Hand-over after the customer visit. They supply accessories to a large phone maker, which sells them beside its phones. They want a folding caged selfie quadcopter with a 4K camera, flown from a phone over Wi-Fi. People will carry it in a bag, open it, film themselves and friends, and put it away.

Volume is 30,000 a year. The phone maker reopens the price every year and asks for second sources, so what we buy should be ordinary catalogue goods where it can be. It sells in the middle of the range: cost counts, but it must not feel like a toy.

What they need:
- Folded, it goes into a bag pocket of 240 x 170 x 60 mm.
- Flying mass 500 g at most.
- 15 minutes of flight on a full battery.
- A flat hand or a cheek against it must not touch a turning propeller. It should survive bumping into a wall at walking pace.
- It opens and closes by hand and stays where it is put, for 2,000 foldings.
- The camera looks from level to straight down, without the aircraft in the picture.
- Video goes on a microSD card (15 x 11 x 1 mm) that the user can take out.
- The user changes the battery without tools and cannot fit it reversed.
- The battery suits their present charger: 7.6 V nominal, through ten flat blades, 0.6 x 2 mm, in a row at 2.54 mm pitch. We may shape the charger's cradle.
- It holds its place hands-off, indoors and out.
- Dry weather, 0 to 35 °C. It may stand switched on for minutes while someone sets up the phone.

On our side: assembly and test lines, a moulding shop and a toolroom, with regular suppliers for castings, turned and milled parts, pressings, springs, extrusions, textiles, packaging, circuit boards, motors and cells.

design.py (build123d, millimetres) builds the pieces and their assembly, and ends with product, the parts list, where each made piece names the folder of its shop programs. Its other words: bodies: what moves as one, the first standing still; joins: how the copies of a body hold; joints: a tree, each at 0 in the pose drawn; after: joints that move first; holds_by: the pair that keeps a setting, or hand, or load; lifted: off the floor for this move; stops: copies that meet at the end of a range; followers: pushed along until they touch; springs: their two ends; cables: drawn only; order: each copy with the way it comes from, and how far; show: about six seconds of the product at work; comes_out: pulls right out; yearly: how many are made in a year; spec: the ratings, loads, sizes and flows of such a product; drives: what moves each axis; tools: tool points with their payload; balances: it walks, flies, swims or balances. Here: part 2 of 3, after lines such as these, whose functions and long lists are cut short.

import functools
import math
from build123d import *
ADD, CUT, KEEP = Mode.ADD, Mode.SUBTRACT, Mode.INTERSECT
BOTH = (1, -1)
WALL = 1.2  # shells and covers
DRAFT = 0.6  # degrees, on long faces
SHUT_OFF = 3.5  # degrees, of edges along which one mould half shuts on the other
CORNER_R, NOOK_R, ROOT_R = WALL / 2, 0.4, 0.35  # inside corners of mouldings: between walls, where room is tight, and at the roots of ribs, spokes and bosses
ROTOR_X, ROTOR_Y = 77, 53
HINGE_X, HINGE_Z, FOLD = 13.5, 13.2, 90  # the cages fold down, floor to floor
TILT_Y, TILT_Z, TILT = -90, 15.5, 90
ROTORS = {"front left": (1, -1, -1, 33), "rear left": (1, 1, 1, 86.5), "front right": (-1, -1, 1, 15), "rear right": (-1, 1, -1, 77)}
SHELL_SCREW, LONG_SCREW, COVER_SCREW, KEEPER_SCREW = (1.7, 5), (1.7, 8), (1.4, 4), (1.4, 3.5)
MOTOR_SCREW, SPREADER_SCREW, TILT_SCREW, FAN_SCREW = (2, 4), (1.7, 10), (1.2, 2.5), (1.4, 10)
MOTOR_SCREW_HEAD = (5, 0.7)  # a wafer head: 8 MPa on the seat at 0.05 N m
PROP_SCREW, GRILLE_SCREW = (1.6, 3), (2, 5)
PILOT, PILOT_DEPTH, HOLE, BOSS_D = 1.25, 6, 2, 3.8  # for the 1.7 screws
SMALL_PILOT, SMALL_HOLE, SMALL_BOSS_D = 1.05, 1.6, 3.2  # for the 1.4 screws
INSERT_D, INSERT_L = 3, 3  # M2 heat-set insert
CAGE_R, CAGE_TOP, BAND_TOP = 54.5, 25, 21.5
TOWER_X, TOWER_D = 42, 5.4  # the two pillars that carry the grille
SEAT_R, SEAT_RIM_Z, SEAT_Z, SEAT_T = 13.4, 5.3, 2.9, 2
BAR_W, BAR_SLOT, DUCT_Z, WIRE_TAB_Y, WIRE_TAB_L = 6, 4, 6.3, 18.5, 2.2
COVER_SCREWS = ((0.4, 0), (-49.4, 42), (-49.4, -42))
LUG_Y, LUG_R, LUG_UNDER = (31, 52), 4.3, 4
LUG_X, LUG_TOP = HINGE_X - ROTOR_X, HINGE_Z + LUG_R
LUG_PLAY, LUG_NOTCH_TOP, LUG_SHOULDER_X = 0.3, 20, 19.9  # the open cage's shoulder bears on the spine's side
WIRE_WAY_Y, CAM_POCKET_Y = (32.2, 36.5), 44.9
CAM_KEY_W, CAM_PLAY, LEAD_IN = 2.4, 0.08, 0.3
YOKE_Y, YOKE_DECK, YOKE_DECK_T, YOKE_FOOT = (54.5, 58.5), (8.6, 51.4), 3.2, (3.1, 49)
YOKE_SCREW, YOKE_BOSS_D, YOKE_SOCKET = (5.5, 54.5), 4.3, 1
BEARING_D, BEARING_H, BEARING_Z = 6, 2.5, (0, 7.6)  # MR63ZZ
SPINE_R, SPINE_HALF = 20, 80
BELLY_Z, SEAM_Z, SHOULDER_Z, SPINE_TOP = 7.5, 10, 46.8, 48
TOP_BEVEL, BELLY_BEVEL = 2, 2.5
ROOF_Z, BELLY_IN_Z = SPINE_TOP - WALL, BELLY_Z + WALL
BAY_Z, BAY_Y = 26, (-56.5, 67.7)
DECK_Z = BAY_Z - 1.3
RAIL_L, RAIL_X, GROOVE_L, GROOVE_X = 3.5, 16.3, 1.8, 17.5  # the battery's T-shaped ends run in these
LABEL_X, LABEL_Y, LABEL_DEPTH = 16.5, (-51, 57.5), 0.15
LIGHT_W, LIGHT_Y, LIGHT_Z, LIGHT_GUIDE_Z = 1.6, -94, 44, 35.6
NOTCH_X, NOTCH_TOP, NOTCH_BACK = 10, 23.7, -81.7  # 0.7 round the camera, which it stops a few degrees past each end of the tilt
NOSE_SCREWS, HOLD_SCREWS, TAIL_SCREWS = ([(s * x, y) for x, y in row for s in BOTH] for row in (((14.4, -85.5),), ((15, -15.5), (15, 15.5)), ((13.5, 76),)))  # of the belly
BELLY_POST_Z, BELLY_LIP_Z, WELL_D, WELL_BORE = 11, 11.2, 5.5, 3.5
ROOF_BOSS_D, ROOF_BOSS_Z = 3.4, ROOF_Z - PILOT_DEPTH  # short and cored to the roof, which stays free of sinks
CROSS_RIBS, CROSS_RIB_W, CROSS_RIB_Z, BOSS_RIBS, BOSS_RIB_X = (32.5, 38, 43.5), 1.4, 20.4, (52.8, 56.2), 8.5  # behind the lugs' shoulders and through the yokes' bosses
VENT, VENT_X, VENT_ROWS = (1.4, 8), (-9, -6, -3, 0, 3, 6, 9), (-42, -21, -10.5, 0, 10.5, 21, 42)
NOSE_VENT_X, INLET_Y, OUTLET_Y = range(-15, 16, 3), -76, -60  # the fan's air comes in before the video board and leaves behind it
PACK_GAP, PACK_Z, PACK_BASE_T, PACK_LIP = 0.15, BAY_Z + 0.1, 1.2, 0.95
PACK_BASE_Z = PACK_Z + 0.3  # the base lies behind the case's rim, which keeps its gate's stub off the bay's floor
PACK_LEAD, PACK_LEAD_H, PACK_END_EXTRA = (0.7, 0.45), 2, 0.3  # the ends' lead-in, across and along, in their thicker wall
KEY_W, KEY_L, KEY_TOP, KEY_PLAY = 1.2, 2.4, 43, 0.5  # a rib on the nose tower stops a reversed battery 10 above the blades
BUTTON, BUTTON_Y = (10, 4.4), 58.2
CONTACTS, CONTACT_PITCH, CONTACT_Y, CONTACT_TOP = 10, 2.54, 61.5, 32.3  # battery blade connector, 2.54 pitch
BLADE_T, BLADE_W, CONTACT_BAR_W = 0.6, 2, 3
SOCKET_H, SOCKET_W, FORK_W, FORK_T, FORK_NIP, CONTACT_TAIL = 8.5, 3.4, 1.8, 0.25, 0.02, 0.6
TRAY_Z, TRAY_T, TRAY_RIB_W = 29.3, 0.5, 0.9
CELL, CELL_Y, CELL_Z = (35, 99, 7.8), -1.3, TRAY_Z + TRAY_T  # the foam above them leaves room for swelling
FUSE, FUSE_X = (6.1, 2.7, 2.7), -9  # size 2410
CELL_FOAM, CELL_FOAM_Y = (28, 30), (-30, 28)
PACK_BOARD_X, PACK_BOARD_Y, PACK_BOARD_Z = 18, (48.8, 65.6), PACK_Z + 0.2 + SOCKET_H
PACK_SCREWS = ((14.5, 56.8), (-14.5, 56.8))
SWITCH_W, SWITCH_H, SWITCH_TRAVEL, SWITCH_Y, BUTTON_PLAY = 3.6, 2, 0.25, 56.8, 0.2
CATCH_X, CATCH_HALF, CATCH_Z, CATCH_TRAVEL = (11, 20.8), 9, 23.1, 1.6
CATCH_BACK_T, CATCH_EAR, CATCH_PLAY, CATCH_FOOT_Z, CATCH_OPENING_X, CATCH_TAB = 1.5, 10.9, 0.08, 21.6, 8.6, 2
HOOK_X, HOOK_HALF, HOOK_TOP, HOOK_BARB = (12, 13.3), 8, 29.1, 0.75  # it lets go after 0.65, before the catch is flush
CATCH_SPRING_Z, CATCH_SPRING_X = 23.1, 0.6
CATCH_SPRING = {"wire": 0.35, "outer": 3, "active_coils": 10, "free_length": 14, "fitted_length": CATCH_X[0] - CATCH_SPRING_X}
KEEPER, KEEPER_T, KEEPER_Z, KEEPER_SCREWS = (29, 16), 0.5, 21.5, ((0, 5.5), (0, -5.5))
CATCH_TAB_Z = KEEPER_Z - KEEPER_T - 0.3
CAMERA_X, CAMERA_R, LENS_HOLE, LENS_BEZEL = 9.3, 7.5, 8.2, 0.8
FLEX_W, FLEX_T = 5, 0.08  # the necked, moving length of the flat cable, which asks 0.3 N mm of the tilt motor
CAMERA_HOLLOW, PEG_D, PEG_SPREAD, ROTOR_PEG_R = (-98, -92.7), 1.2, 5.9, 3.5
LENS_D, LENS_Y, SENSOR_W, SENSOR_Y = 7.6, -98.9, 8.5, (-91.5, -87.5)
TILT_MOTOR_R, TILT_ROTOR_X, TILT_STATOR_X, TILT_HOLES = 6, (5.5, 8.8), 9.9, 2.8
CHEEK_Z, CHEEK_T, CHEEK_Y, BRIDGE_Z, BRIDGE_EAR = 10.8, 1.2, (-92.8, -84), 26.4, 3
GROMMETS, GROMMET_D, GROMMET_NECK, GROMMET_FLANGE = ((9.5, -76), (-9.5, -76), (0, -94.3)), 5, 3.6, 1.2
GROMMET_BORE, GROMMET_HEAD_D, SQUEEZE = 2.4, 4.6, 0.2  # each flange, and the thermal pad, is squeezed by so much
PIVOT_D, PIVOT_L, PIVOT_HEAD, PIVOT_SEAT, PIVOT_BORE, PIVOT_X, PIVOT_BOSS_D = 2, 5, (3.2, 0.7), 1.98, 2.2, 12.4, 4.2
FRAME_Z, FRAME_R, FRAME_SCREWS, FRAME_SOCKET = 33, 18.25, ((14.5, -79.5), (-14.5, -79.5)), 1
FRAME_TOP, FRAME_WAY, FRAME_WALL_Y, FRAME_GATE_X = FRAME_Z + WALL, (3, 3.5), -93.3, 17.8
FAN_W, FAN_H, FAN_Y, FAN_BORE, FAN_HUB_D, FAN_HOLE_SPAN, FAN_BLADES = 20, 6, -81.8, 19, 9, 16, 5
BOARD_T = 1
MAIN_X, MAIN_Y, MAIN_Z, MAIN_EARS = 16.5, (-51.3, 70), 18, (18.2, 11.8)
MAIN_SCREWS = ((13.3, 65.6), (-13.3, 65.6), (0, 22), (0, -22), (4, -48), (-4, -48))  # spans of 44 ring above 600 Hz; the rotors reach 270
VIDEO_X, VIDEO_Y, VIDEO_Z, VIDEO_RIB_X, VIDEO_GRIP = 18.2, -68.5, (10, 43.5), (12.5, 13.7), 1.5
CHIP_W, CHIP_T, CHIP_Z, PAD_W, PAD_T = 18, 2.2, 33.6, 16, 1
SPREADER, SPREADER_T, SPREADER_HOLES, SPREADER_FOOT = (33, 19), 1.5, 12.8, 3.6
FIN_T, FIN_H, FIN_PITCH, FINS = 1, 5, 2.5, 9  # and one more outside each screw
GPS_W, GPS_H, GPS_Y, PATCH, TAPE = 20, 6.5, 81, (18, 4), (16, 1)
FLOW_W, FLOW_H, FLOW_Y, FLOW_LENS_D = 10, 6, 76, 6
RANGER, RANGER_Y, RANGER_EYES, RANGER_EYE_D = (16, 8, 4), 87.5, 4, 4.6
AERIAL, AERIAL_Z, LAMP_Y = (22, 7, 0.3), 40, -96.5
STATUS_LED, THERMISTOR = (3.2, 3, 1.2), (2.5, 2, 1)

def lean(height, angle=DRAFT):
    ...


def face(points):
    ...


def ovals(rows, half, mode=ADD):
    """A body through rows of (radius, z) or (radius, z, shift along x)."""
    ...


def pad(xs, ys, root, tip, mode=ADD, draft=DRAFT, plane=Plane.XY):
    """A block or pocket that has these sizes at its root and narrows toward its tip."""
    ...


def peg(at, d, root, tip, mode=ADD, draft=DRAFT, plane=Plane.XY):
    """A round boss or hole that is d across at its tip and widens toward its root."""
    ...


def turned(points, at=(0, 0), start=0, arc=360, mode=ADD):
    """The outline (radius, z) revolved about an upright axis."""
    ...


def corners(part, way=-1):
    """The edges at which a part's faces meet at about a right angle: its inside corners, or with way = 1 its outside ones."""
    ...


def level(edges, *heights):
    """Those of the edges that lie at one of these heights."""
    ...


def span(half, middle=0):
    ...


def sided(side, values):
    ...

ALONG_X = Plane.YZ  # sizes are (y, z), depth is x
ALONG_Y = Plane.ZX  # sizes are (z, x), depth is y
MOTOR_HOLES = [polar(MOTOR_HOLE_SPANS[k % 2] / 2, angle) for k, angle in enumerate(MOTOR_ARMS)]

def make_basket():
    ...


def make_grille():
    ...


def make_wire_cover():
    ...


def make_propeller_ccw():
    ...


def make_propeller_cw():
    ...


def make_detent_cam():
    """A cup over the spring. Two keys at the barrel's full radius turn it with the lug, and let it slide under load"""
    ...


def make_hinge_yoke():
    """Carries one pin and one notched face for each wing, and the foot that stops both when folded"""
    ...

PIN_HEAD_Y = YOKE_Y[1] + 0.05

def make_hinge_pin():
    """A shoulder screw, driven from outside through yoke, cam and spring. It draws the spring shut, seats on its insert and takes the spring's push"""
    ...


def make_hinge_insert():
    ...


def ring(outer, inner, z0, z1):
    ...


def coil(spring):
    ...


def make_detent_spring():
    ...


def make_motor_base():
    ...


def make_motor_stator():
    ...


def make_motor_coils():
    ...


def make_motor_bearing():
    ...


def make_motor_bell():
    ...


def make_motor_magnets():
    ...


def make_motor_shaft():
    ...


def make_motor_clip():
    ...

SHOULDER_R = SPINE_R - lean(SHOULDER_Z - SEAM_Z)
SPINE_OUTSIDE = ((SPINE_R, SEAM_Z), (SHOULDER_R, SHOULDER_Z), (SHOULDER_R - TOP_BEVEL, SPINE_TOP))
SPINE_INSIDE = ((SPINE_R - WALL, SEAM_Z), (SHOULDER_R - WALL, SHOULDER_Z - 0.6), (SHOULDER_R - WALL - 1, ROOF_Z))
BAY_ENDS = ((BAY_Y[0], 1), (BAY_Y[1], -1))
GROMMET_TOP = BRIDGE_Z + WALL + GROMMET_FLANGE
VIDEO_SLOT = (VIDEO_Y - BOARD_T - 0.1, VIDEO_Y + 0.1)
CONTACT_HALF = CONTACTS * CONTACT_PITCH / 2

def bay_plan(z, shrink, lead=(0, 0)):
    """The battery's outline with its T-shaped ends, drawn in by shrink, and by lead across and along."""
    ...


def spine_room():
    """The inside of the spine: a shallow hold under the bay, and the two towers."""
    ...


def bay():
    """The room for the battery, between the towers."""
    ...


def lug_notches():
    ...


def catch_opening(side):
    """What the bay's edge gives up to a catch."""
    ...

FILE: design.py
@functools.cache
def make_spine_shell():
    inner = SPINE_R - WALL + 0.2
    with BuildPart() as shell:
        ovals(SPINE_OUTSIDE, SPINE_HALF)
        add([bay(), spine_room()], mode=CUT)
        with BuildSketch(Plane.XY.offset(BAY_Z)):
            with Locations((0, sum(LABEL_Y) / 2)):
                RectangleRounded(2 * LABEL_X, LABEL_Y[1] - LABEL_Y[0], 1.5)
            with Locations((LABEL_X, 0), (-LABEL_X, 0)):
                RectangleRounded(2 * (LABEL_X - CATCH_OPENING_X + 1.2), 2 * CATCH_HALF + 3.5, 1.5, mode=CUT)
        extrude(amount=-LABEL_DEPTH, mode=CUT)
        # key for the battery; ribs, and bosses for belly, nose frame, yokes, main board and catch keeper
        pad(span(KEY_W / 2 + lean(KEY_TOP - BAY_Z)), (BAY_Y[0] - 0.6, BAY_Y[0] + KEY_L), BAY_Z - 0.2, KEY_TOP)
        ribs = [(end * y, inner + 0.1, CROSS_RIB_Z) for y in CROSS_RIBS for end in BOTH]
        ribs += [(end * y, half, MAIN_Z + BOARD_T + 0.3) for y in BOSS_RIBS for end, half in ((1, inner + 0.1), (-1, BOSS_RIB_X))]
        for y, half, tip in ribs:
            pad(span(half), span(CROSS_RIB_W / 2, y), DECK_Z + 0.3, tip)
        bosses = [((s * YOKE_SCREW[0], e * YOKE_SCREW[1]), YOKE_BOSS_D, DECK_Z, LUG_TOP - YOKE_SOCKET, PILOT_DEPTH + 1) for s in BOTH for e in BOTH]
        bosses += [(at, BOSS_D, DECK_Z, MAIN_Z + BOARD_T, PILOT_DEPTH - 0.4) for at in MAIN_SCREWS] + [(at, BOSS_D, DECK_Z, BELLY_POST_Z, 2 * PILOT_DEPTH) for at in HOLD_SCREWS]
        bosses += [(at, ROOF_BOSS_D, ROOF_Z, ROOF_BOSS_Z, PILOT_DEPTH) for at in (*FRAME_SCREWS, *TAIL_SCREWS)]
        for at, d, root, tip, _ in bosses:
            peg(at, d, root + 0.3, tip)
        rib_on_boss = corners(shell.part).filter_by_position(Axis.Z, CROSS_RIB_Z, DECK_Z - 1).filter_by_position(Axis.X, -BOSS_RIB_X, BOSS_RIB_X)
        fillet(rib_on_boss, NOOK_R)
        for at in KEEPER_SCREWS:
            peg(at, SMALL_BOSS_D, DECK_Z + 0.3, KEEPER_Z)
        # guides for the catches and their springs
        for side in BOTH:
            pad(span(CATCH_OPENING_X - 1.2), sided(side, (1.7, 2.8)), DECK_Z + 0.3, KEEPER_Z)
            for end in BOTH:
                pad(sided(side, (CATCH_OPENING_X, inner)), sided(end, (CATCH_EAR + CATCH_PLAY, CATCH_EAR + WALL)), DECK_Z + 0.3, CATCH_FOOT_Z + 0.3, draft=0)
        fillet(level(corners(shell.part), DECK_Z, BAY_Z, ROOF_Z), ROOT_R)
        for at, _, _, tip, depth in bosses:
            peg(at, PILOT, tip, tip + depth, CUT)
        for at in KEEPER_SCREWS:
            peg(at, SMALL_PILOT, KEEPER_Z, KEEPER_Z + KEEPER_SCREW[1], CUT)
        pad(span(CATCH_SPRING_X), span(2.5), DECK_Z + 0.3, KEEPER_Z, draft=0)  # the springs' seat
        add([catch_opening(side) for side in BOTH], mode=CUT)
        pad(span(CONTACT_HALF + 0.2), span(CONTACT_BAR_W / 2 + 0.2, CONTACT_Y), DECK_Z - 0.1, BAY_Z + 1, CUT, 0)
        for xs, ys in lug_notches():
            pad((math.copysign(SPINE_R - 2, xs[1]), xs[1]), ys, LUG_NOTCH_TOP, SEAM_Z - 1, CUT, -DRAFT)
        pad(span(NOTCH_X), (-SPINE_HALF - SPINE_R - 1, TILT_Y - 3), NOTCH_TOP, SEAM_Z - 1, CUT, -DRAFT)
        pad(span(LIGHT_W / 2 + 0.1), (-SPINE_HALF - SPINE_R - 1, LIGHT_Y + 0.05), LIGHT_Z, SPINE_TOP + 1, CUT, -DRAFT)
    return shell.part


BELLY_OUTSIDE = ((SPINE_R - BELLY_BEVEL, BELLY_Z), (SPINE_R, SEAM_Z))
BELLY_INSIDE = ((SPINE_R - BELLY_BEVEL - 0.5, BELLY_IN_Z), (SPINE_R - WALL - 1.1, SEAM_Z - 0.6), (SPINE_R - WALL - 1.05, BELLY_LIP_Z))
BELLY_POSTS = [(at, BELLY_POST_Z) for at in NOSE_SCREWS + HOLD_SCREWS] + [(at, ROOF_BOSS_Z) for at in TAIL_SCREWS]


@functools.cache
def make_belly():
    with BuildPart() as belly:
        ovals(BELLY_OUTSIDE, SPINE_HALF)
        ovals(((SPINE_R - WALL - 0.1, SEAM_Z), (SPINE_R - WALL - 0.15, BELLY_LIP_Z)), SPINE_HALF)
        ovals(BELLY_INSIDE, SPINE_HALF, CUT)
        for at, top in BELLY_POSTS:
            peg(at, WELL_D, BELLY_IN_Z - 0.2, top)
            peg(at, WELL_BORE, BELLY_Z - 1, top - WALL, CUT)
            peg(at, HOLE, top - WALL, top, CUT, 0)
        # seats for the sensors and the video board
        for (wide, long), y in (((FLOW_W, FLOW_W), FLOW_Y), (RANGER[:2], RANGER_Y)):
            pad(span(wide / 2 + 0.1 + WALL), span(long / 2 + 0.1 + WALL, y), BELLY_IN_Z - 0.2, BELLY_LIP_Z)
            pad(span(wide / 2 + 0.1), span(long / 2 + 0.1, y), BELLY_IN_Z, BELLY_LIP_Z + 1, CUT, -DRAFT)
        for side in BOTH:
            pad(sided(side, VIDEO_RIB_X), span(1.9, VIDEO_Y - BOARD_T / 2), BELLY_IN_Z - 0.2, VIDEO_Z[0] + VIDEO_GRIP)
        pad(span(SPINE_R - WALL - 0.5), (VIDEO_Y - BOARD_T - 0.4, VIDEO_Y - 0.4), BELLY_IN_Z - 0.2, VIDEO_Z[0] - 0.2)  # parts the fan's inlet from its outlet
        pad(span(VIDEO_RIB_X[1] + 1), VIDEO_SLOT, VIDEO_Z[0] - 0.2, VIDEO_Z[0] + VIDEO_GRIP + 1, CUT, -DRAFT)
        pad(span(VIDEO_RIB_X[1] + 1), VIDEO_SLOT, VIDEO_Z[0] + VIDEO_GRIP - 2 * LEAD_IN, VIDEO_Z[0] + VIDEO_GRIP, CUT, -40)
        with BuildSketch(Plane.XY.offset(BELLY_Z)):
            with Locations(*[(x, y) for y in VENT_ROWS for x in VENT_X if abs(x) < 8 or not LUG_Y[0] < abs(y) < LUG_Y[1]]):
                SlotOverall(VENT[1], VENT[0], rotation=90)
            with Locations(*[(x, y) for y in (INLET_Y, OUTLET_Y) for x in NOSE_VENT_X if y == INLET_Y or abs(x) > 5]):
                SlotOverall(VENT[1], VENT[0], rotation=90)
            with Locations((0, FLOW_Y)):
                Circle(FLOW_LENS_D / 2 + 0.2)
            with Locations((RANGER_EYES, RANGER_Y), (-RANGER_EYES, RANGER_Y)):
                Circle(RANGER_EYE_D / 2 + 0.2)
            with Locations((0, VIDEO_Y + 1)):
                RectangleRounded(12.5, 2.6, 0.5)  # for a microSD card, 11 x 1
            with Locations((0, VIDEO_Y + 2.9)):
                RectangleRounded(8, 4, 1.5)  # for the fingernail that draws it
        extrude(amount=WALL, mode=CUT)
        for xs, ys in lug_notches():
            pad(xs, ys, BELLY_Z - 1, BELLY_LIP_Z + 1, CUT, 0)
        for end in BOTH:
            pad(span(YOKE_FOOT[0] + LUG_PLAY), sided(end, (YOKE_FOOT[1] - LUG_PLAY, YOKE_Y[0] + LUG_PLAY)), BELLY_Z, BELLY_IN_Z, CUT, 0)  # for the yoke's foot
        pad(span(NOTCH_X + 0.1), (-SPINE_HALF - SPINE_R - 1, NOTCH_BACK), BELLY_Z - 1, BELLY_LIP_Z + 1, CUT, 0)
    return belly.part


@functools.cache
def make_nose_light():
    """The strip over the nose's edge, with a guide down to its lamp."""
    front = -SPINE_HALF - SHOULDER_R + 0.03
    with BuildPart() as light:
        with BuildSketch(ALONG_X):
            Polygon((LIGHT_Y, SPINE_TOP), (front + TOP_BEVEL, SPINE_TOP), (front, SHOULDER_Z), (front, LIGHT_Z), (front + WALL + 0.3, LIGHT_Z),
                    (front + WALL + 0.3, LIGHT_GUIDE_Z), (LIGHT_Y - 1.2, LIGHT_GUIDE_Z), (LIGHT_Y, LIGHT_Z), align=None)
        extrude(amount=LIGHT_W / 2, both=True)
    return light.part


# Battery

PACK_IN_Z = PACK_BASE_Z + PACK_BASE_T
SWITCH_Z = PACK_BOARD_Z + BOARD_T
CELL_TOP = CELL_Z + 2 * CELL[2]


def pack_inside(z, wall):
    """The battery case's inside at height z, behind a wall of that thickness, which is thicker at the ends."""
    d = wall + lean(z - PACK_Z)
    side, end = SPINE_R - lean(PACK_Z - SEAM_Z) - d, PACK_GAP + PACK_END_EXTRA + d
    half = [(x, y + way * (along + end)) for y, way in BAY_ENDS for x, along in ((RAIL_X - end, 0), (RAIL_X - end, RAIL_L), (side, RAIL_L))[::way]]
    return face([(x, y, z) for x, y in half + [(-x, y) for x, y in half[::-1]]])


def key_way(wall, root, tip, mode):
    """The groove for the bay's key, or the groove with a wall round it"""
    return pad(span(KEY_W / 2 + KEY_PLAY + wall), (BAY_Y[0] - 1, BAY_Y[0] + KEY_L + KEY_PLAY + wall), root, tip, mode)


KEY_MOUTH = KEY_W / 2 + KEY_PLAY + lean(ROOF_Z - PACK_Z, SHUT_OFF)


def key_mouth():
    """The groove's edges are bevelled, more and more toward its open end"""
    ends = ((PACK_Z, KEY_MOUTH + PACK_GAP), (ROOF_Z, KEY_W / 2 + KEY_PLAY + PACK_GAP + lean(ROOF_Z - PACK_Z)))
    return loft([face([(-half, BAY_Y[0], z), (half, BAY_Y[0], z), (0, BAY_Y[0] + half, z)]) for z, half in ends], ruled=True, mode=CUT)


def pack_room():
    with BuildPart() as room:
        loft([pack_inside(PACK_IN_Z, WALL), pack_inside(ROOF_Z, WALL)], ruled=True)
        ovals(SPINE_INSIDE[:1] + tuple((r + 0.1, z) for r, z in SPINE_INSIDE[1:]), SPINE_HALF, KEEP)
        extrude(pack_inside(PACK_Z, PACK_LIP), PACK_IN_Z - PACK_Z, (0, 0, 1))
        key_way(WALL, ROOF_Z, PACK_Z, CUT)
    return room.part


@functools.cache
def make_battery_case():
    with BuildPart() as case:
        loft([bay_plan(PACK_Z, PACK_GAP, PACK_LEAD), bay_plan(PACK_Z + PACK_LEAD_H, PACK_GAP), bay_plan(SPINE_TOP + 1, PACK_GAP + lean(SPINE_TOP + 1 - PACK_Z - PACK_LEAD_H))], ruled=True)
        ovals(SPINE_OUTSIDE, SPINE_HALF, KEEP)
        add(pack_room(), mode=CUT)
        key_way(0, PACK_Z, ROOF_Z, CUT)
        key_mouth()
        for at in PACK_SCREWS:
            peg(at, ROOF_BOSS_D, ROOF_Z + 0.3, SWITCH_Z)
            peg(at, PILOT + 0.05, SWITCH_Z, ROOF_Z, CUT, 0.5)
        with BuildSketch(Plane.XY.offset(ROOF_Z)):
            with Locations((0, BUTTON_Y)):
                SlotOverall(BUTTON[0] + 0.3, BUTTON[1] + 0.3)
        extrude(amount=WALL, mode=CUT)
    return case.part


@functools.cache
def make_battery_base():
    """Each hook has a walled pocket, which the cell tray closes; the tray lies on these walls and on five ribs"""
    slot = HOOK_X[0] - CATCH_TRAVEL - 0.3, HOOK_X[1] + 0.1
    pocket, half = (slot[0], HOOK_X[1] + HOOK_BARB + 0.5), HOOK_HALF + 0.3
    with BuildPart() as base:
        extrude(pack_inside(PACK_BASE_Z, PACK_LIP + 0.05), PACK_BASE_T, (0, 0, 1))
        pad(span(TRAY_RIB_W / 2), span(CELL[1] / 2 - 1, CELL_Y), PACK_IN_Z, TRAY_Z)
        for side in BOTH:
            for xs in ((pocket[0] - TRAY_RIB_W, pocket[0]), (pocket[1], pocket[1] + TRAY_RIB_W)):
                pad(sided(side, xs), span(CELL[1] / 2 - 1, CELL_Y), PACK_IN_Z, TRAY_Z)
            for end in BOTH:
                pad(sided(side, (pocket[0] - 0.4, pocket[1] + 0.4)), sided(end, (half, half + TRAY_RIB_W)), PACK_IN_Z, TRAY_Z)
            pad(sided(side, slot), span(half), PACK_Z, PACK_IN_Z, CUT, 0)
        pad(span(CONTACT_HALF + 0.2), span(SOCKET_W / 2 + 0.2, CONTACT_Y), PACK_Z, PACK_IN_Z, CUT, 0)
        key_way(WALL - lean(ROOF_Z - PACK_IN_Z) + 0.1, PACK_Z, PACK_IN_Z, CUT)
        pad(span(CELL[0] / 2 - 3), span(0.5, CELL_Y + CELL[1] / 2 + 0.8), PACK_IN_Z, CELL_Z + 2.8)  # keeps the cells off the board
    return base.part


@functools.cache
def make_cell_tray():
    return slab(*CELL[:2], TRAY_T, 2)


@functools.cache
def make_battery_button():
    """Rests on the switch, with play under the roof so that the case cannot hold it pressed."""
    flange = ROOF_Z - BUTTON_PLAY
    with BuildPart() as button:
        with BuildSketch(Plane.XY.offset(flange - 1)):
            with Locations((0, BUTTON_Y)):
                SlotOverall(BUTTON[0] + 2, BUTTON[1] + 2)
        extrude(amount=1)
        with BuildSketch(Plane.XY.offset(flange)):
            with Locations((0, BUTTON_Y)):
                SlotOverall(*BUTTON)
        extrude(amount=SPINE_TOP - flange, taper=1)
        peg((0, SWITCH_Y), 2, flange - 1, SWITCH_Z + SWITCH_H)
    return button.part


@functools.cache
def make_battery_catch():
    """Pressed inward, its hook lets go of the battery's base. Its ears run under the deck, and stop on the side wall."""
    back = CATCH_X[0] + CATCH_BACK_T
    top, barb = BAY_Z - 0.05, PACK_IN_Z + 0.1
    with BuildPart() as catch:
        # ears, bevelled to clear the shell's rounded corners
        pad(span(CATCH_EAR), (CATCH_FOOT_Z, DECK_Z - 0.1), CATCH_X[0], back, draft=0, plane=ALONG_X)
        pad(span(CATCH_EAR), (CATCH_Z + 0.1, DECK_Z - 0.1), back, SPINE_R - WALL - lean(DECK_Z - SEAM_Z), draft=0.5, plane=ALONG_X)
        chamfer(corners(catch.part, 1).filter_by_position(Axis.Z, CATCH_Z + 0.5, DECK_Z).filter_by_position(Axis.X, CATCH_X[0] + 0.1, SPINE_R), CORNER_R - 0.1)
        pad(span(CATCH_HALF), (CATCH_Z, top), back, CATCH_X[1], plane=ALONG_X)
        pad(span(CATCH_HALF), (CATCH_Z, top), CATCH_X[0], back, draft=0, plane=ALONG_X)
        pad(span(CATCH_TAB), (CATCH_TAB_Z, CATCH_FOOT_Z), CATCH_X[0], back, draft=0, plane=ALONG_X)  # runs in the keeper's window
        with BuildSketch(Plane.XZ):
            Polygon((HOOK_X[0], top - 0.5), (HOOK_X[1], top - 0.5), (HOOK_X[1], barb), (HOOK_X[1] + HOOK_BARB, barb), (HOOK_X[1] + HOOK_BARB, barb + 0.2),
                    (HOOK_X[1] - 0.1, HOOK_TOP), (HOOK_X[0], HOOK_TOP), align=None)
        extrude(amount=HOOK_HALF, both=True)
        peg((0, CATCH_SPRING_Z), 2.1, CATCH_X[0], CATCH_X[0] - 2, plane=ALONG_X)
        pad(span(CATCH_HALF + 1), span(0.45, (CATCH_Z + top) / 2), CATCH_X[1], CATCH_X[1] - 0.35, CUT, 20, ALONG_X)  # grip groove
    return catch.part


@functools.cache
def make_catch_spring():
    return coil(CATCH_SPRING)


KEEPER_WINDOW = (CATCH_X[0] - CATCH_TRAVEL, CATCH_X[0] + CATCH_BACK_T + 0.3), span(CATCH_TAB + 0.3)


@functools.cache
def make_catch_keeper():
    """Closes the catches' track from below, and ends their inward stroke"""
    (x0, x1), (y0, y1) = KEEPER_WINDOW
    with BuildPart() as keeper:
        with BuildSketch():
            RectangleRounded(*KEEPER, 1.5)
            with Locations(*KEEPER_SCREWS):
                Circle(SMALL_HOLE / 2, mode=CUT)
            with Locations(*[(side * (x0 + x1) / 2, 0) for side in BOTH]):
                RectangleRounded(x1 - x0, y1 - y0, 0.3, mode=CUT)
        extrude(amount=KEEPER_T)
    return keeper.part


def slab(wide, long, high, corner=0.5):
    """A flat piece with round corners, standing on z = 0."""
    with BuildPart() as part:
        with BuildSketch():
            RectangleRounded(wide, long, corner)
        extrude(amount=high)
    return part.part


@functools.cache
def make_cell():
    """A pouch cell with its sealed terrace toward +y."""
    wide, long, high = CELL
    with BuildPart() as cell:
        with BuildSketch(Plane.XZ.offset(long / 2)):
            with Locations((0, high / 2)):
                RectangleRounded(wide, high, 1.5)
        extrude(amount=-long)
        pad(span(wide), (long / 2 - 3, long), high / 2, high, CUT, 0)
    return cell.part


@functools.cache
def make_thermistor():
    return slab(*THERMISTOR)


@functools.cache
def make_cell_fuse():
    return slab(*FUSE, 0.3)


@functools.cache
def make_cell_foam():
    return slab(*CELL_FOAM, ROOF_Z - CELL_TOP, 3)


CONTACT_PLACES = [((k - (CONTACTS - 1) / 2) * CONTACT_PITCH, CONTACT_Y) for k in range(CONTACTS)]


def contact_row(wide, long, z0, z1):
    with BuildPart() as row:
        with Locations(*[(x, y, (z0 + z1) / 2) for x, y in CONTACT_PLACES]):
            Box(wide, long, z1 - z0)
    return row.part


@functools.cache
def make_contact_blades():
    with BuildPart() as blades:
        add(contact_row(BLADE_T, BLADE_W, MAIN_Z + BOARD_T, CONTACT_TOP))
        chamfer(blades.edges().group_by(Axis.Z)[-1], 0.2)
        add(contact_row(CONTACT_TAIL, CONTACT_TAIL, MAIN_Z - 1, MAIN_Z + BOARD_T))
    return blades.part


@functools.cache
def make_contact_bar():
    with BuildPart() as bar:
        pad(span(CONTACT_HALF), span(CONTACT_BAR_W / 2, CONTACT_Y), MAIN_Z + BOARD_T, BAY_Z - 0.2, draft=0)
        add(make_contact_blades(), mode=CUT)
    return bar.part


SOCKET_Z = PACK_BOARD_Z - SOCKET_H


@functools.cache
def make_battery_socket():
    with BuildPart() as socket:
        pad(span(CONTACT_HALF), span(SOCKET_W / 2, CONTACT_Y), SOCKET_Z, PACK_BOARD_Z, draft=0)
        add(contact_row(BLADE_T + 0.4, BLADE_W + 0.4, SOCKET_Z, PACK_BOARD_Z), mode=CUT)
        add(contact_row(FORK_W, BLADE_W + 0.4, SOCKET_Z + 1, PACK_BOARD_Z), mode=CUT)
    return socket.part


@functools.cache
def make_socket_forks():
    """Two leaves nip each blade"""
    root, nip, wide = PACK_BOARD_Z - 1.5, BLADE_T / 2 - FORK_NIP, FORK_W / 2
    inner = ((wide - FORK_T, root), (nip, SOCKET_Z + 2.8), (nip, SOCKET_Z + 2.2), (nip + 0.3, SOCKET_Z + 1.3))
    half = [*inner, *[(x + FORK_T, z) for x, z in inner[::-1]], (wide, PACK_BOARD_Z)]
    with BuildPart() as fork:
        with BuildSketch(Plane.XZ):
            Polygon(*half, *[(-x, z) for x, z in half[::-1]], align=None)
        extrude(amount=BLADE_W / 2 - 0.2, both=True)
    with BuildPart() as forks:
        with Locations(*CONTACT_PLACES):
            add(fork.part)
        add(contact_row(CONTACT_TAIL, CONTACT_TAIL, PACK_BOARD_Z, SWITCH_Z + 1))
    return forks.part


@functools.cache
def make_power_switch():
    with BuildPart() as switch:
        add(slab(SWITCH_W, SWITCH_W, SWITCH_H - 0.5, 0.3))
        peg((0, 0), 2.1, SWITCH_H, SWITCH_H - 1 - SWITCH_TRAVEL, CUT, 0)
    return switch.part


@functools.cache
def make_switch_plunger():
    return ring(2, 0, SWITCH_H - 1, SWITCH_H)


# Camera, in the product's frame

def lens_bezel(mode):
    front = -SPINE_HALF - SPINE_R
    return peg((TILT_Z, 0), LENS_HOLE - 0.2, front - 0.2, front + LENS_BEZEL + 0.1, mode, 45, ALONG_Y)


def camera_half():
    """Half of the carrier: its face is the nose's own, its back is round about the tilt axis."""
    sensor = SENSOR_W / 2 + 0.1
    with BuildPart() as half:
        with BuildSketch(ALONG_X):
            with Locations((TILT_Y, TILT_Z)):
                Circle(CAMERA_R)
                Rectangle(SPINE_R, 2 * CAMERA_R, align=(Align.MAX, Align.CENTER))
        extrude(amount=CAMERA_X, taper=DRAFT)
        ovals(BELLY_OUTSIDE + ((SPINE_R, NOTCH_TOP - 1), (SPINE_R - 1, NOTCH_TOP)), SPINE_HALF, KEEP)
        peg((TILT_Z, 0), LENS_HOLE, SENSOR_Y[0], TILT_Y - 12, CUT, 0, ALONG_Y)
        lens_bezel(CUT)
        # pockets for sensor, flat cable and tilt rotor
        pad((SENSOR_Y[0] - 0.05, SENSOR_Y[1] + 0.15), span(sensor, TILT_Z), sensor, 0, CUT, -DRAFT, ALONG_X)
        pad((SENSOR_Y[1] + 1.25, SENSOR_Y[1] + 3), span(2.6, TILT_Z), 0, sensor, CUT, plane=ALONG_X)
        pad((SENSOR_Y[1] - 1, TILT_Y + CAMERA_R + 1), span(0.6, TILT_Z), 0, FLEX_W / 2 + 0.3, CUT, plane=ALONG_X)
        peg((TILT_Y, TILT_Z), 2 * TILT_MOTOR_R + 0.15, CAMERA_X, TILT_ROTOR_X[0], CUT, plane=ALONG_X)
        pad(CAMERA_HOLLOW, span(CAMERA_R - WALL, TILT_Z), 0, sensor, CUT, plane=ALONG_X)
    return half.part


CAMERA_PEGS = [(TILT_Y, z) for z in span(PEG_SPREAD, TILT_Z)]
ROTOR_PEGS = [(y, TILT_Z) for y in span(ROTOR_PEG_R, TILT_Y)]


@functools.cache
def make_camera_half_left():
    with BuildPart() as half:
        add(camera_half())
        for at in ROTOR_PEGS:
            peg(at, PEG_D, TILT_ROTOR_X[0], TILT_ROTOR_X[0] + 0.8, plane=ALONG_X)
        for at in CAMERA_PEGS:
            peg(at, PEG_D + 0.05, 0, 2.4, CUT, plane=ALONG_X)
    return half.part


@functools.cache
def make_camera_half_right():
    with BuildPart() as half:
        add(camera_half())
        peg((TILT_Y, TILT_Z), PIVOT_BOSS_D, TILT_ROTOR_X[0], TILT_STATOR_X - 0.15, plane=ALONG_X)
        peg((TILT_Y, TILT_Z), PIVOT_BORE, TILT_STATOR_X, PIVOT_X - PIVOT_L - 0.6, CUT, plane=ALONG_X)
        for at in CAMERA_PEGS:
            peg(at, PEG_D - 0.05, 0, -2, plane=ALONG_X)
        mirror(about=ALONG_X, mode=Mode.REPLACE)
    return half.part


@functools.cache
def make_camera_module():
    with BuildPart() as module:
        pad(span(SENSOR_W / 2, TILT_Z), span(SENSOR_W / 2), *SENSOR_Y, draft=0, plane=ALONG_Y)
        peg((TILT_Z, 0), LENS_D, SENSOR_Y[0], LENS_Y, draft=0, plane=ALONG_Y)
        peg((TILT_Z, 0), LENS_D - 1.6, LENS_Y, LENS_Y + 1.2, CUT, 0, ALONG_Y)
    return module.part


@functools.cache
def make_camera_lens():
    radius = LENS_D / 2 - 0.8
    with BuildPart() as lens:
        with BuildSketch(Plane.XY.offset(TILT_Z)):
            with BuildLine():
                Polyline((0, LENS_Y - 0.3), (0, LENS_Y + 1.2), (radius, LENS_Y + 1.2), (radius, LENS_Y + 0.5))
                TangentArc((0, LENS_Y - 0.3), (radius, LENS_Y + 0.5), tangent=(1, 0))
            make_face()
        revolve(axis=Axis((0, 0, TILT_Z), (0, 1, 0)))
    return lens.part


TILT_SCREWS = [(TILT_Y, z) for z in span(TILT_HOLES, TILT_Z)]


@functools.cache
def make_tilt_rotor():
    axis, (x0, x1) = (TILT_Y, TILT_Z), TILT_ROTOR_X
    with BuildPart() as rotor:
        peg(axis, 2 * TILT_MOTOR_R, x0, x1, draft=0, plane=ALONG_X)
        peg(axis, 2 * TILT_MOTOR_R - 2.4, x1, x0 + 1, CUT, 0, ALONG_X)
        peg(axis, 1.5, x0, TILT_STATOR_X - 0.3, draft=0, plane=ALONG_X)
        for at in ROTOR_PEGS:
            peg(at, PEG_D + 0.05, x0, x0 + 1, CUT, 0, ALONG_X)
    return rotor.part


@functools.cache
def make_tilt_stator():
    axis, (x0, x1) = (TILT_Y, TILT_Z), TILT_ROTOR_X
    with BuildPart() as stator:
        peg(axis, 2 * TILT_MOTOR_R - 0.6, TILT_STATOR_X, x1 + 0.1, draft=0, plane=ALONG_X)
        peg(axis, 2 * TILT_MOTOR_R - 2.8, x1 + 0.1, x0 + 1.1, draft=0, plane=ALONG_X)
        peg(axis, 1.53, x0, TILT_STATOR_X, CUT, 0, ALONG_X)
        for at in TILT_SCREWS:
            peg(at, TILT_SCREW[0], TILT_STATOR_X, TILT_STATOR_X - 2, CUT, 0, ALONG_X)
    return stator.part


CHEEK_X = TILT_STATOR_X + CHEEK_T

def cheek_holes(side):
    with BuildPart() as holes:
        for at, d in [(at, TILT_SCREW[0] + 0.2) for at in TILT_SCREWS] if side > 0 else [((TILT_Y, TILT_Z), PIVOT_SEAT)]:
            peg(at, d, side * PIVOT_X, side * (TILT_STATOR_X - 0.1), draft=0, plane=ALONG_X)
    return holes.part


@functools.cache
def make_tilt_bracket():
    """A fork that hangs on three grommets: tilt motor on the left cheek, pivot in the right one"""
    with BuildPart() as bracket:
        with BuildSketch(Plane.XY.offset(BRIDGE_Z)):
            (ear_x, ear_y), _, (_, nose_y) = GROMMETS
            half = ((BRIDGE_EAR, nose_y - BRIDGE_EAR), (CHEEK_X, CHEEK_Y[0]), (CHEEK_X, CHEEK_Y[1] + 1), (ear_x + BRIDGE_EAR, ear_y - BRIDGE_EAR),
                    (ear_x + BRIDGE_EAR, ear_y + BRIDGE_EAR), (ear_x - BRIDGE_EAR, ear_y + BRIDGE_EAR), (ear_x - BRIDGE_EAR - 1, CHEEK_Y[1]))
            Polygon(*half, *[(-x, y) for x, y in half[::-1]], align=None)
            with Locations(*GROMMETS):
                Circle(GROMMET_NECK / 2, mode=CUT)
        extrude(amount=WALL)
        for side in BOTH:
            ends = ((BRIDGE_Z, TILT_STATOR_X - lean(BRIDGE_Z - TILT_Z - TILT_MOTOR_R), CHEEK_Y), (CHEEK_Z, TILT_STATOR_X + lean(TILT_Z + TILT_MOTOR_R - CHEEK_Z), span(2.6, TILT_Y)))
            loft([face([(side * x, y, z) for x, y in ((inside, y0), (CHEEK_X, y0), (CHEEK_X, y1), (inside, y1))]) for z, inside, (y0, y1) in ends], ruled=True)
        peg((TILT_Y, TILT_Z), PIVOT_BOSS_D, -CHEEK_X, -PIVOT_X, plane=ALONG_X)
        add([cheek_holes(side) for side in BOTH], mode=CUT)
    return bracket.part


@functools.cache
def make_grommet():
    with BuildPart() as grommet:
        add(ring(GROMMET_D, GROMMET_BORE, -GROMMET_FLANGE - SQUEEZE, WALL + GROMMET_FLANGE + SQUEEZE))
        add(ring(GROMMET_D, GROMMET_NECK, 0, WALL), mode=CUT)
    return grommet.part


@functools.cache
def make_pivot_pin():
    """Knurled under the head, where it grips the bracket; the camera turns on its plain end"""
    head, high = PIVOT_HEAD[0] / 2, PIVOT_HEAD[1]
    with BuildPart() as pin:
        turned(((0, -high), (head, -high), (head, 0), (PIVOT_D / 2, 0), (PIVOT_D / 2, PIVOT_L - 0.3), (PIVOT_D / 2 - 0.3, PIVOT_L), (0, PIVOT_L)))
    return pin.part


# Nose frame, in the product's frame, and fan

VIDEO_FACE_Y = VIDEO_Y - BOARD_T
FRAME_BACK_Y = VIDEO_FACE_Y - 0.2  # only the two bosses touch the board
FAN_HOLES = [(side * FAN_HOLE_SPAN / 2, FAN_Y + end * FAN_HOLE_SPAN / 2) for end in (-1, 1) for side in BOTH]
FAN_SCREWS, FAN_PEGS = FAN_HOLES[:2], FAN_HOLES[2:]


def frame_wells():
    return [peg(at, WELL_BORE, FRAME_Z, ROOF_BOSS_Z - WALL, Mode.PRIVATE) for at in FRAME_SCREWS]


def leg_cores():
    return [peg(at, BOSS_D - 2, FRAME_TOP, BELLY_POST_Z + PILOT_DEPTH + 1, Mode.PRIVATE) for at in NOSE_SCREWS]


def board_pilot(side):
    return peg((CHIP_Z, side * SPREADER_HOLES), PILOT, VIDEO_FACE_Y, VIDEO_FACE_Y - PILOT_DEPTH + 0.5, Mode.PRIVATE, plane=ALONG_Y)


@functools.cache
def make_nose_frame():
    """Carries camera, video board, fan, lamp and aerial, which are plugged up on the bench. Its deck makes the fan's air pass over the board's top and down the fins."""
    half, back = ROOF_BOSS_D / 2, VIDEO_FACE_Y - PILOT_DEPTH - 0.5
    with BuildPart() as frame:
        with BuildSketch(Plane.XY.offset(FRAME_Z)):
            SlotCenterToCenter(2 * SPINE_HALF, 2 * FRAME_R, rotation=90)
            with Locations((0, FRAME_BACK_Y)):
                Rectangle(2 * SPINE_R, 2 * SPINE_R + 2 * SPINE_HALF, align=(Align.CENTER, Align.MIN), mode=CUT)
            with Locations((-FRAME_R, VIDEO_FACE_Y)):
                Rectangle(*FRAME_WAY, align=(Align.MIN, Align.MAX), mode=CUT)  # for the leads of fan and lamp
            with Locations((FRAME_GATE_X, -SPINE_HALF)):
                Rectangle(SPINE_R, 2 * SPINE_R, align=(Align.MIN, Align.CENTER), mode=CUT)  # a flat, which keeps the gate's stub off the shell
            with Locations((0, FAN_Y)):
                Circle(FAN_BORE / 2 - 0.5, mode=CUT)
        extrude(amount=WALL)
        # the aerial's wall and two posts rest on the roof; two wells are screwed to it
        pad(span(AERIAL[0] / 2 + 0.2), (FRAME_WALL_Y, FRAME_WALL_Y + WALL + 0.2), FRAME_TOP, ROOF_Z)
        for side in BOTH:
            for tip in span(half, CHIP_Z):
                pad(span(half, side * SPREADER_HOLES), (back, VIDEO_FACE_Y), FRAME_TOP, tip, draft=0)
            pad(span(0.7, side * SPREADER_HOLES), (back, back + 2.5), CHIP_Z + half, ROOF_Z)
            add(board_pilot(side), mode=CUT)
        for at in FRAME_SCREWS:
            peg(at, WELL_D, FRAME_TOP, ROOF_BOSS_Z + FRAME_SOCKET)
            peg(at, ROOF_BOSS_D + 0.1, ROOF_BOSS_Z + FRAME_SOCKET, ROOF_BOSS_Z, CUT, 12)
            peg(at, HOLE, ROOF_BOSS_Z - WALL, ROOF_BOSS_Z, CUT, 0)
        add(frame_wells(), mode=CUT)
        # legs for the belly, and bosses for grommets and fan
        for at in NOSE_SCREWS:
            peg(at, BOSS_D, FRAME_Z, BELLY_POST_Z)
            peg(at, PILOT, BELLY_POST_Z, BELLY_POST_Z + PILOT_DEPTH, CUT)
        add(leg_cores(), mode=CUT)
        for places, d, pilot, tip in ((GROMMETS, BOSS_D, PILOT, GROMMET_TOP), (FAN_SCREWS, SMALL_BOSS_D, SMALL_PILOT, FRAME_TOP + FAN_H - FAN_SCREW[1] - 0.3)):
            for at in places:
                peg(at, d, FRAME_Z, tip)
                peg(at, pilot, tip, FRAME_TOP, CUT)
        for at in FAN_PEGS:
            peg(at, SMALL_HOLE - 0.2, FRAME_TOP, FRAME_TOP + 1.5)
    return frame.part


@functools.cache
def make_fan_frame():
    """It blows upward, past the struts."""
    with BuildPart() as frame:
        add(slab(FAN_W, FAN_W, FAN_H, 2))
        Hole(FAN_BORE / 2)
        with GridLocations(FAN_HOLE_SPAN, FAN_HOLE_SPAN, 2, 2):
            Hole(SMALL_HOLE / 2)
        with BuildSketch(Plane.XY.offset(FAN_H)):
            Circle(FAN_HUB_D / 2)
            with PolarLocations(FAN_BORE / 4 + 0.1, 3, 180):
                Rectangle(FAN_BORE / 2 + 0.2, 1)
        extrude(amount=-0.8)
        peg((0, 0), FAN_HUB_D - 2, FAN_H, 1.3, draft=0)
    return frame.part


@functools.cache
def make_fan_rotor():
    with BuildPart() as one:
        with BuildSketch(ALONG_X.offset(FAN_HUB_D / 2 - 0.8)):
            Polygon((-2.2, 0.8), (-1.5, 0.8), (2.2, FAN_H - 1.4), (1.5, FAN_H - 1.4), align=None)
        extrude(amount=(FAN_BORE - FAN_HUB_D) / 2 + 0.1)
    with BuildPart() as rotor:
        peg((0, 0), FAN_HUB_D, 0.5, FAN_H - 1.1, draft=0)
        with PolarLocations(0, FAN_BLADES):
            add(one.part)
        peg((0, 0), FAN_HUB_D - 1.9, FAN_H, 1.25, CUT, 0)
    return rotor.part


# Boards and sensors

BOARD_CORNER, PIN_HOLE, BOSS_CLEAR = 1, 1, 4.8
MAIN_BOSS_HOLES = [(side * YOKE_SCREW[0], YOKE_SCREW[1]) for side in BOTH]
SPREADER_SCREWS = [(side * SPREADER_HOLES, CHIP_Z) for side in BOTH]
FOOT_H = CHIP_T + PAD_T - SQUEEZE
FIN_X = [-SPREADER[0] / 2 + FIN_T / 2, *[(k - (FINS - 1) / 2) * FIN_PITCH for k in range(FINS)], SPREADER[0] / 2 - FIN_T / 2]


def main_board_plan():
    with BuildSketch() as plan:
        with Locations((0, sum(MAIN_Y) / 2)):
            RectangleRounded(2 * MAIN_X, MAIN_Y[1] - MAIN_Y[0], BOARD_CORNER)
        RectangleRounded(2 * MAIN_EARS[0], 2 * MAIN_EARS[1], BOARD_CORNER)
        fillet([v for v in plan.vertices() if abs(abs(v.X) - MAIN_X) < 0.01 and abs(abs(v.Y) - MAIN_EARS[1]) < 0.01], 0.6)
        with Locations(*[(math.copysign(MAIN_X, x), y) for x, y in HOLD_SCREWS]):
            SlotCenterToCenter(2 * (MAIN_X - HOLD_SCREWS[0][0]), BOSS_CLEAR, mode=CUT)
        with Locations(*MAIN_BOSS_HOLES):
            Circle(BOSS_CLEAR / 2, mode=CUT)
    return plan.sketch


def video_board_plan():
    """Its lower corners are cut to clear the belly's lip."""
    with BuildSketch() as plan:
        with Locations((0, sum(VIDEO_Z) / 2)):
            Rectangle(2 * VIDEO_X, VIDEO_Z[1] - VIDEO_Z[0])
        fillet(plan.vertices().group_by(Axis.Y)[-1], BOARD_CORNER)
        chamfer(plan.vertices().group_by(Axis.Y)[0], 2 * BOARD_CORNER)
    return plan.sketch


def battery_board_plan():
    (y0, y1), step = PACK_BOARD_Y, BAY_Y[1] - RAIL_L - 2
    half = ((PACK_BOARD_X, y0), (PACK_BOARD_X, step), (RAIL_X - 1.9, step), (RAIL_X - 1.9, y1))
    with BuildSketch() as plan:
        Polygon(*half, *[(-x, y) for x, y in half[::-1]], align=None)
        fillet(plan.vertices(), BOARD_CORNER)
    return plan.sketch


def board(plan, screws, pins=()):
    with BuildPart() as part:
        extrude(plan, BOARD_T)
        for places, d in ((screws, HOLE), (pins, PIN_HOLE)):
            if places:
                with Locations(*places):
                    Hole(d / 2)
    return part.part


@functools.cache
def make_main_board():
    return board(main_board_plan(), MAIN_SCREWS, CONTACT_PLACES)


@functools.cache
def make_video_board():
    return board(video_board_plan(), SPREADER_SCREWS)


@functools.cache
def make_battery_board():
    return board(battery_board_plan(), PACK_SCREWS, CONTACT_PLACES)


@functools.cache
def make_video_processor():
    return slab(CHIP_W, CHIP_W, CHIP_T, 0.1)


@functools.cache
def make_thermal_pad():
    return slab(PAD_W, PAD_W, PAD_T)


def spreader_profile():
    """Two feet stand on the board and set the pad's squeeze; the fins point away from it."""
    with BuildSketch() as profile:
        with Locations((0, FOOT_H)):
            Rectangle(SPREADER[0], SPREADER_T, align=(Align.CENTER, Align.MIN))
        with Locations(*[(x, 0) for x, _ in SPREADER_SCREWS]):
            Rectangle(SPREADER_FOOT, FOOT_H, align=(Align.CENTER, Align.MIN))
        with Locations(*[(x, FOOT_H + SPREADER_T) for x in FIN_X]):
            Rectangle(FIN_T, FIN_H, align=(Align.CENTER, Align.MIN))
    return profile.sketch


@functools.cache
def make_heat_spreader():
    """7 K/W in the fan's air, which the nose's 3.4 W warm by 12 K: the processor stays 26 K above the day."""
    with BuildPart() as spreader:
        extrude(spreader_profile(), SPREADER[1] / 2, both=True)
        for x, _ in SPREADER_SCREWS:
            peg((0, x), HOLE, 0, FOOT_H + SPREADER_T, CUT, 0, ALONG_Y)
    return spreader.part


@functools.cache
def make_satellite_receiver():
    with BuildPart() as receiver:
        add(slab(GPS_W - 4, GPS_W - 4, GPS_H - PATCH[1] - 0.8))
        with Locations((0, 0, GPS_H - PATCH[1] - 0.8)):
            add(slab(GPS_W, GPS_W, 0.8, 1))
    return receiver.part


@functools.cache
def make_satellite_patch():
    return slab(PATCH[0], PATCH[0], PATCH[1], 1.5)


@functools.cache
def make_satellite_tape():
    return slab(TAPE[0], TAPE[0], TAPE[1], 2)


@functools.cache
def make_flow_camera():
    with BuildPart() as camera:
        add(slab(FLOW_W, FLOW_W, FLOW_H))
        peg((0, 0), FLOW_LENS_D, 0, 0.3 - WALL, draft=0)
        peg((0, 0), FLOW_LENS_D / 2, 0.3 - WALL, 0.7 - WALL, CUT, 45)
    return camera.part


@functools.cache
def make_height_sensor():
    with BuildPart() as sensor:
        add(slab(*RANGER))
        for side in BOTH:
            peg((side * RANGER_EYES, 0), RANGER_EYE_D, 0, 0.3 - WALL, draft=0)
    return sensor.part


@functools.cache
def make_aerial():
    return slab(*AERIAL)


@functools.cache
def make_status_lamp():
    return slab(*STATUS_LED)


# Fasteners: the origin is under the head, the shank points to -z

def pan_screw(d, length, head, high, point):
    with BuildPart() as screw:
        turned(((0, -length), (point[0] / 2, -length), (d / 2, point[1] - length), (d / 2, 0), (head / 2, 0), (head / 2, high / 2), (head / 3, high), (0, high)))
        with Locations((0, 0, high)):
            Box(0.55 * head, 0.13 * head, high, mode=CUT)
            Box(0.13 * head, 0.55 * head, high, mode=CUT)
    return screw.part


def tapping_screw(d, length):
    return pan_screw(d, length, 1.9 * d, 0.83 * d, (0.2 * d, 0.8 * d))


def machine_screw(d, length):
    return pan_screw(d, length, 2 * d, 0.8 * d, (0.75 * d, 0.12 * d))


@functools.cache
def make_shell_screw():
    return tapping_screw(*SHELL_SCREW)


@functools.cache
def make_long_screw():
    return tapping_screw(*LONG_SCREW)


@functools.cache
def make_cover_screw():
    return tapping_screw(*COVER_SCREW)


@functools.cache
def make_keeper_screw():
    return tapping_screw(*KEEPER_SCREW)


SHOULDER_L = WALL + 2 * GROMMET_FLANGE


@functools.cache
def make_camera_screw():
    """Its shoulder seats on the boss, and sets how far the grommet is squeezed."""
    d, length = LONG_SCREW
    with BuildPart() as screw:
        add(pan_screw(d, length, GROMMET_HEAD_D, 1, (0.2 * d, 0.8 * d)))
        peg((0, 0), GROMMET_BORE, 0, -SHOULDER_L, draft=0)
    return screw.part


@functools.cache
def make_motor_screw():
    return pan_screw(*MOTOR_SCREW, *MOTOR_SCREW_HEAD, (1.5, 0.25))


@functools.cache
def make_propeller_screw():
    return machine_screw(*PROP_SCREW)


@functools.cache
def make_spreader_screw():
    return tapping_screw(*SPREADER_SCREW)


@functools.cache
def make_fan_screw():
    return tapping_screw(*FAN_SCREW)


@functools.cache
def make_tilt_screw():
    return pan_screw(*TILT_SCREW, 1.8, 0.7, (0.9, 0.15))


@functools.cache
def make_grille_screw():
    d, length = GRILLE_SCREW
    with BuildPart() as screw:
        turned(((0, -length), (d / 2 - 0.25, -length), (d / 2, 0.25 - length), (d / 2, 0), (1.9, 0), (1.9, d - 0.2), (1.7, d), (0, d)))
        with BuildSketch(Plane.XY.offset(d)):
            RegularPolygon(0.75, 6, major_radius=False)
        extrude(amount=-1.1, mode=CUT)
    return screw.part


@functools.cache
def make_insert():
    return ring(INSERT_D, GRILLE_SCREW[0], -INSERT_L, 0)


# Places

UP = Rot(X=180)  # turns a screw so that it is driven from below
WINGS = {side: Rot(Z=90 - 90 * side) * Pos(ROTOR_X, 0) for side in BOTH}
STATORS = [Pos(side * ROTOR_X, end * ROTOR_Y, SEAT_Z) for side, end, _, _ in ROTORS.values()]
BELLS = [place * Rot(Z=angle) for place, (*_, angle) in zip(STATORS, ROTORS.values())]
HINGES = [Pos(side * HINGE_X, 0, HINGE_Z) * Rot(Z=90 - 90 * end) for side, end, _, _ in ROTORS.values()]
HALF_TURNS = [Rot(Z=angle) for angle in (0, 180)]
ON_HINGE_LINE = Rot(X=-90)  # turns z to +y
VIDEO = Pos(0, VIDEO_Y) * Rot(X=90)
TERRACE = Pos(0, CELL_Y + CELL[1] / 2 - 1.4, CELL_Z + 1.5 * CELL[2])

if __name__ == "__main__":
    assembly = Compound(children=[
        Location() * make_spine_shell(),  # Spine shell-1
        Location() * make_belly(),  # Belly-1
        Location() * make_nose_light(),  # Nose light-1
        Location() * make_nose_frame(),  # Nose frame-1
        *[Pos(*at, ROOF_BOSS_Z - WALL) * UP * make_shell_screw() for at in FRAME_SCREWS],  # Frame screw
        Pos(0, FAN_Y, FRAME_TOP) * make_fan_frame(),  # Fan frame-1
        Pos(0, FAN_Y, FRAME_TOP) * make_fan_rotor(),  # Fan rotor-1
        *[Pos(*at, FRAME_TOP + FAN_H) * make_fan_screw() for at in FAN_SCREWS],  # Fan screw
        Pos(0, LAMP_Y, FRAME_TOP) * make_status_lamp(),  # Status lamp-1
        Pos(0, FRAME_WALL_Y + lean(AERIAL_Z - FRAME_TOP), AERIAL_Z) * Rot(X=90 - DRAFT) * make_aerial(),  # Aerial-1
        Pos(0, GPS_Y, ROOF_Z - TAPE[1]) * make_satellite_tape(),  # Satellite tape-1
        Pos(0, GPS_Y, ROOF_Z - TAPE[1] - PATCH[1]) * make_satellite_patch(),  # Satellite patch-1
        Pos(0, GPS_Y, ROOF_Z - TAPE[1] - GPS_H) * make_satellite_receiver(),  # Satellite receiver-1
        Pos(0, FLOW_Y, BELLY_IN_Z) * make_flow_camera(),  # Flow camera-1
        Pos(0, RANGER_Y, BELLY_IN_Z) * make_height_sensor(),  # Height sensor-1
        Pos(Z=MAIN_Z) * make_main_board(),  # Main board-1
        Location() * make_contact_bar(),  # Contact bar-1
        Location() * make_contact_blades(),  # Contact blades-1
        VIDEO * make_video_board(),  # Video board-1
        VIDEO * Pos(0, CHIP_Z, -CHIP_T) * make_video_processor(),  # Video processor-1
        VIDEO * Pos(0, CHIP_Z, -FOOT_H) * make_thermal_pad(),  # Thermal pad-1
        Pos(0, VIDEO_Y, CHIP_Z) * make_heat_spreader(),  # Heat spreader-1
        *[VIDEO * Pos(*at, -FOOT_H - SPREADER_T) * UP * make_spreader_screw() for at in SPREADER_SCREWS],  # Spreader screw
        *[turn * make_battery_catch() for turn in HALF_TURNS],  # Battery catch
        *[turn * Pos(CATCH_SPRING_X, 0, CATCH_SPRING_Z) * Rot(Y=90) * make_catch_spring() for turn in HALF_TURNS],  # Catch spring
        Pos(Z=KEEPER_Z - KEEPER_T) * make_catch_keeper(),  # Catch keeper-1
        *[Pos(*at, KEEPER_Z - KEEPER_T) * UP * make_keeper_screw() for at in KEEPER_SCREWS],  # Keeper screw
        *[Pos(*at, MAIN_Z) * UP * make_shell_screw() for at in MAIN_SCREWS],  # Board screw
        *[Pos(*at, top - WALL) * UP * make_shell_screw() for at, top in BELLY_POSTS],  # Belly screw
        Location() * make_battery_case(),  # Battery case-1
        Location() * make_battery_base(),  # Battery base-1
        Location() * make_battery_button(),  # Battery button-1
        *[Pos(0, CELL_Y, CELL_Z + k * CELL[2]) * make_cell() for k in range(2)],  # Cell
        Pos(0, CELL_Y, TRAY_Z) * make_cell_tray(),  # Cell tray-1
        *[Pos(0, y, CELL_TOP) * make_cell_foam() for y in CELL_FOAM_Y],  # Cell foam
        TERRACE * make_thermistor(),  # Thermistor-1
        TERRACE * Pos(X=FUSE_X) * make_cell_fuse(),  # Cell fuse-1
        Pos(Z=PACK_BOARD_Z) * make_battery_board(),  # Battery board-1
        Location() * make_battery_socket(),  # Battery socket-1
        Location() * make_socket_forks(),  # Socket forks-1
        Pos(0, SWITCH_Y, SWITCH_Z) * make_power_switch(),  # Power switch-1
        Pos(0, SWITCH_Y, SWITCH_Z) * make_switch_plunger(),  # Switch plunger-1
        *[Pos(*at, PACK_BOARD_Z) * UP * make_shell_screw() for at in PACK_SCREWS],  # Battery screw
        Location() * make_camera_half_left(),  # Camera half left-1
        Location() * make_camera_half_right(),  # Camera half right-1
        Location() * make_camera_module(),  # Camera module-1
        Location() * make_camera_lens(),  # Camera lens-1
        Location() * make_tilt_rotor(),  # Tilt rotor-1
        Location() * make_tilt_stator(),  # Tilt stator-1
        Location() * make_tilt_bracket(),  # Tilt bracket-1
        Pos(-PIVOT_X, TILT_Y, TILT_Z) * Rot(Y=90) * make_pivot_pin(),  # Pivot pin-1
        *[Pos(CHEEK_X, *at) * Rot(Y=90) * make_tilt_screw() for at in TILT_SCREWS],  # Tilt screw
        *[Pos(*at, BRIDGE_Z) * make_grommet() for at in GROMMETS],  # Grommet
        *[Pos(*at, BRIDGE_Z - GROMMET_FLANGE) * UP * make_camera_screw() for at in GROMMETS],  # Camera screw
        *[turn * make_hinge_yoke() for turn in HALF_TURNS],  # Hinge yoke
        *[turn * Pos(side * YOKE_SCREW[0], YOKE_SCREW[1], LUG_TOP - YOKE_DECK_T) * UP * make_long_screw() for turn in HALF_TURNS for side in BOTH],  # Yoke screw
        *[place * make_detent_cam() for place in HINGES],  # Detent cam
        *[place * Pos(Y=CAM_POCKET_Y) * ON_HINGE_LINE * make_detent_spring() for place in HINGES],  # Detent spring
        *[place * Pos(Y=PIN_HEAD_Y) * ON_HINGE_LINE * UP * make_hinge_pin() for place in HINGES],  # Hinge pin
        *[place * Pos(Y=CAM_POCKET_Y) * ON_HINGE_LINE * make_hinge_insert() for place in HINGES],  # Hinge insert
        *[wing * make_basket() for wing in WINGS.values()],  # Basket
        *[wing * make_grille() for wing in WINGS.values()],  # Grille
        *[wing * make_wire_cover() for wing in WINGS.values()],  # Wire cover
        *[wing * Pos(side * TOWER_X, 0, BAND_TOP) * make_insert() for wing in WINGS.values() for side in BOTH],  # Insert
        *[wing * Pos(side * TOWER_X, 0, CAGE_TOP - GRILLE_SCREW[0]) * make_grille_screw() for wing in WINGS.values() for side in BOTH],  # Grille screw
        *[wing * Pos(*at, DUCT_Z + WALL) * make_cover_screw() for wing in WINGS.values() for at in COVER_SCREWS],  # Cover screw
        *[place * make_motor_base() for place in STATORS],  # Motor base
        *[place * make_motor_stator() for place in STATORS],  # Motor stator
        *[place * make_motor_coils() for place in STATORS],  # Motor coils
        *[place * Pos(Z=z) * make_motor_bearing() for place in STATORS for z in BEARING_Z],  # Motor bearing
        *[place * Pos(*at, -SEAT_T) * UP * make_motor_screw() for place in STATORS for at in MOTOR_HOLES],  # Motor screw
        *[place * make_motor_bell() for place in BELLS],  # Motor bell
        *[place * make_motor_magnets() for place in BELLS],  # Motor magnets
        *[place * make_motor_shaft() for place in BELLS],  # Motor shaft
        *[place * make_motor_clip() for place in BELLS],  # Motor clip
        *[place * Pos(Z=-SEAT_Z) * make_propeller_ccw() for place, rotor in zip(BELLS, ROTORS.values()) if rotor[2] > 0],  # Propeller CCW
        *[place * Pos(Z=-SEAT_Z) * make_propeller_cw() for place, rotor in zip(BELLS, ROTORS.values()) if rotor[2] < 0],  # Propeller CW
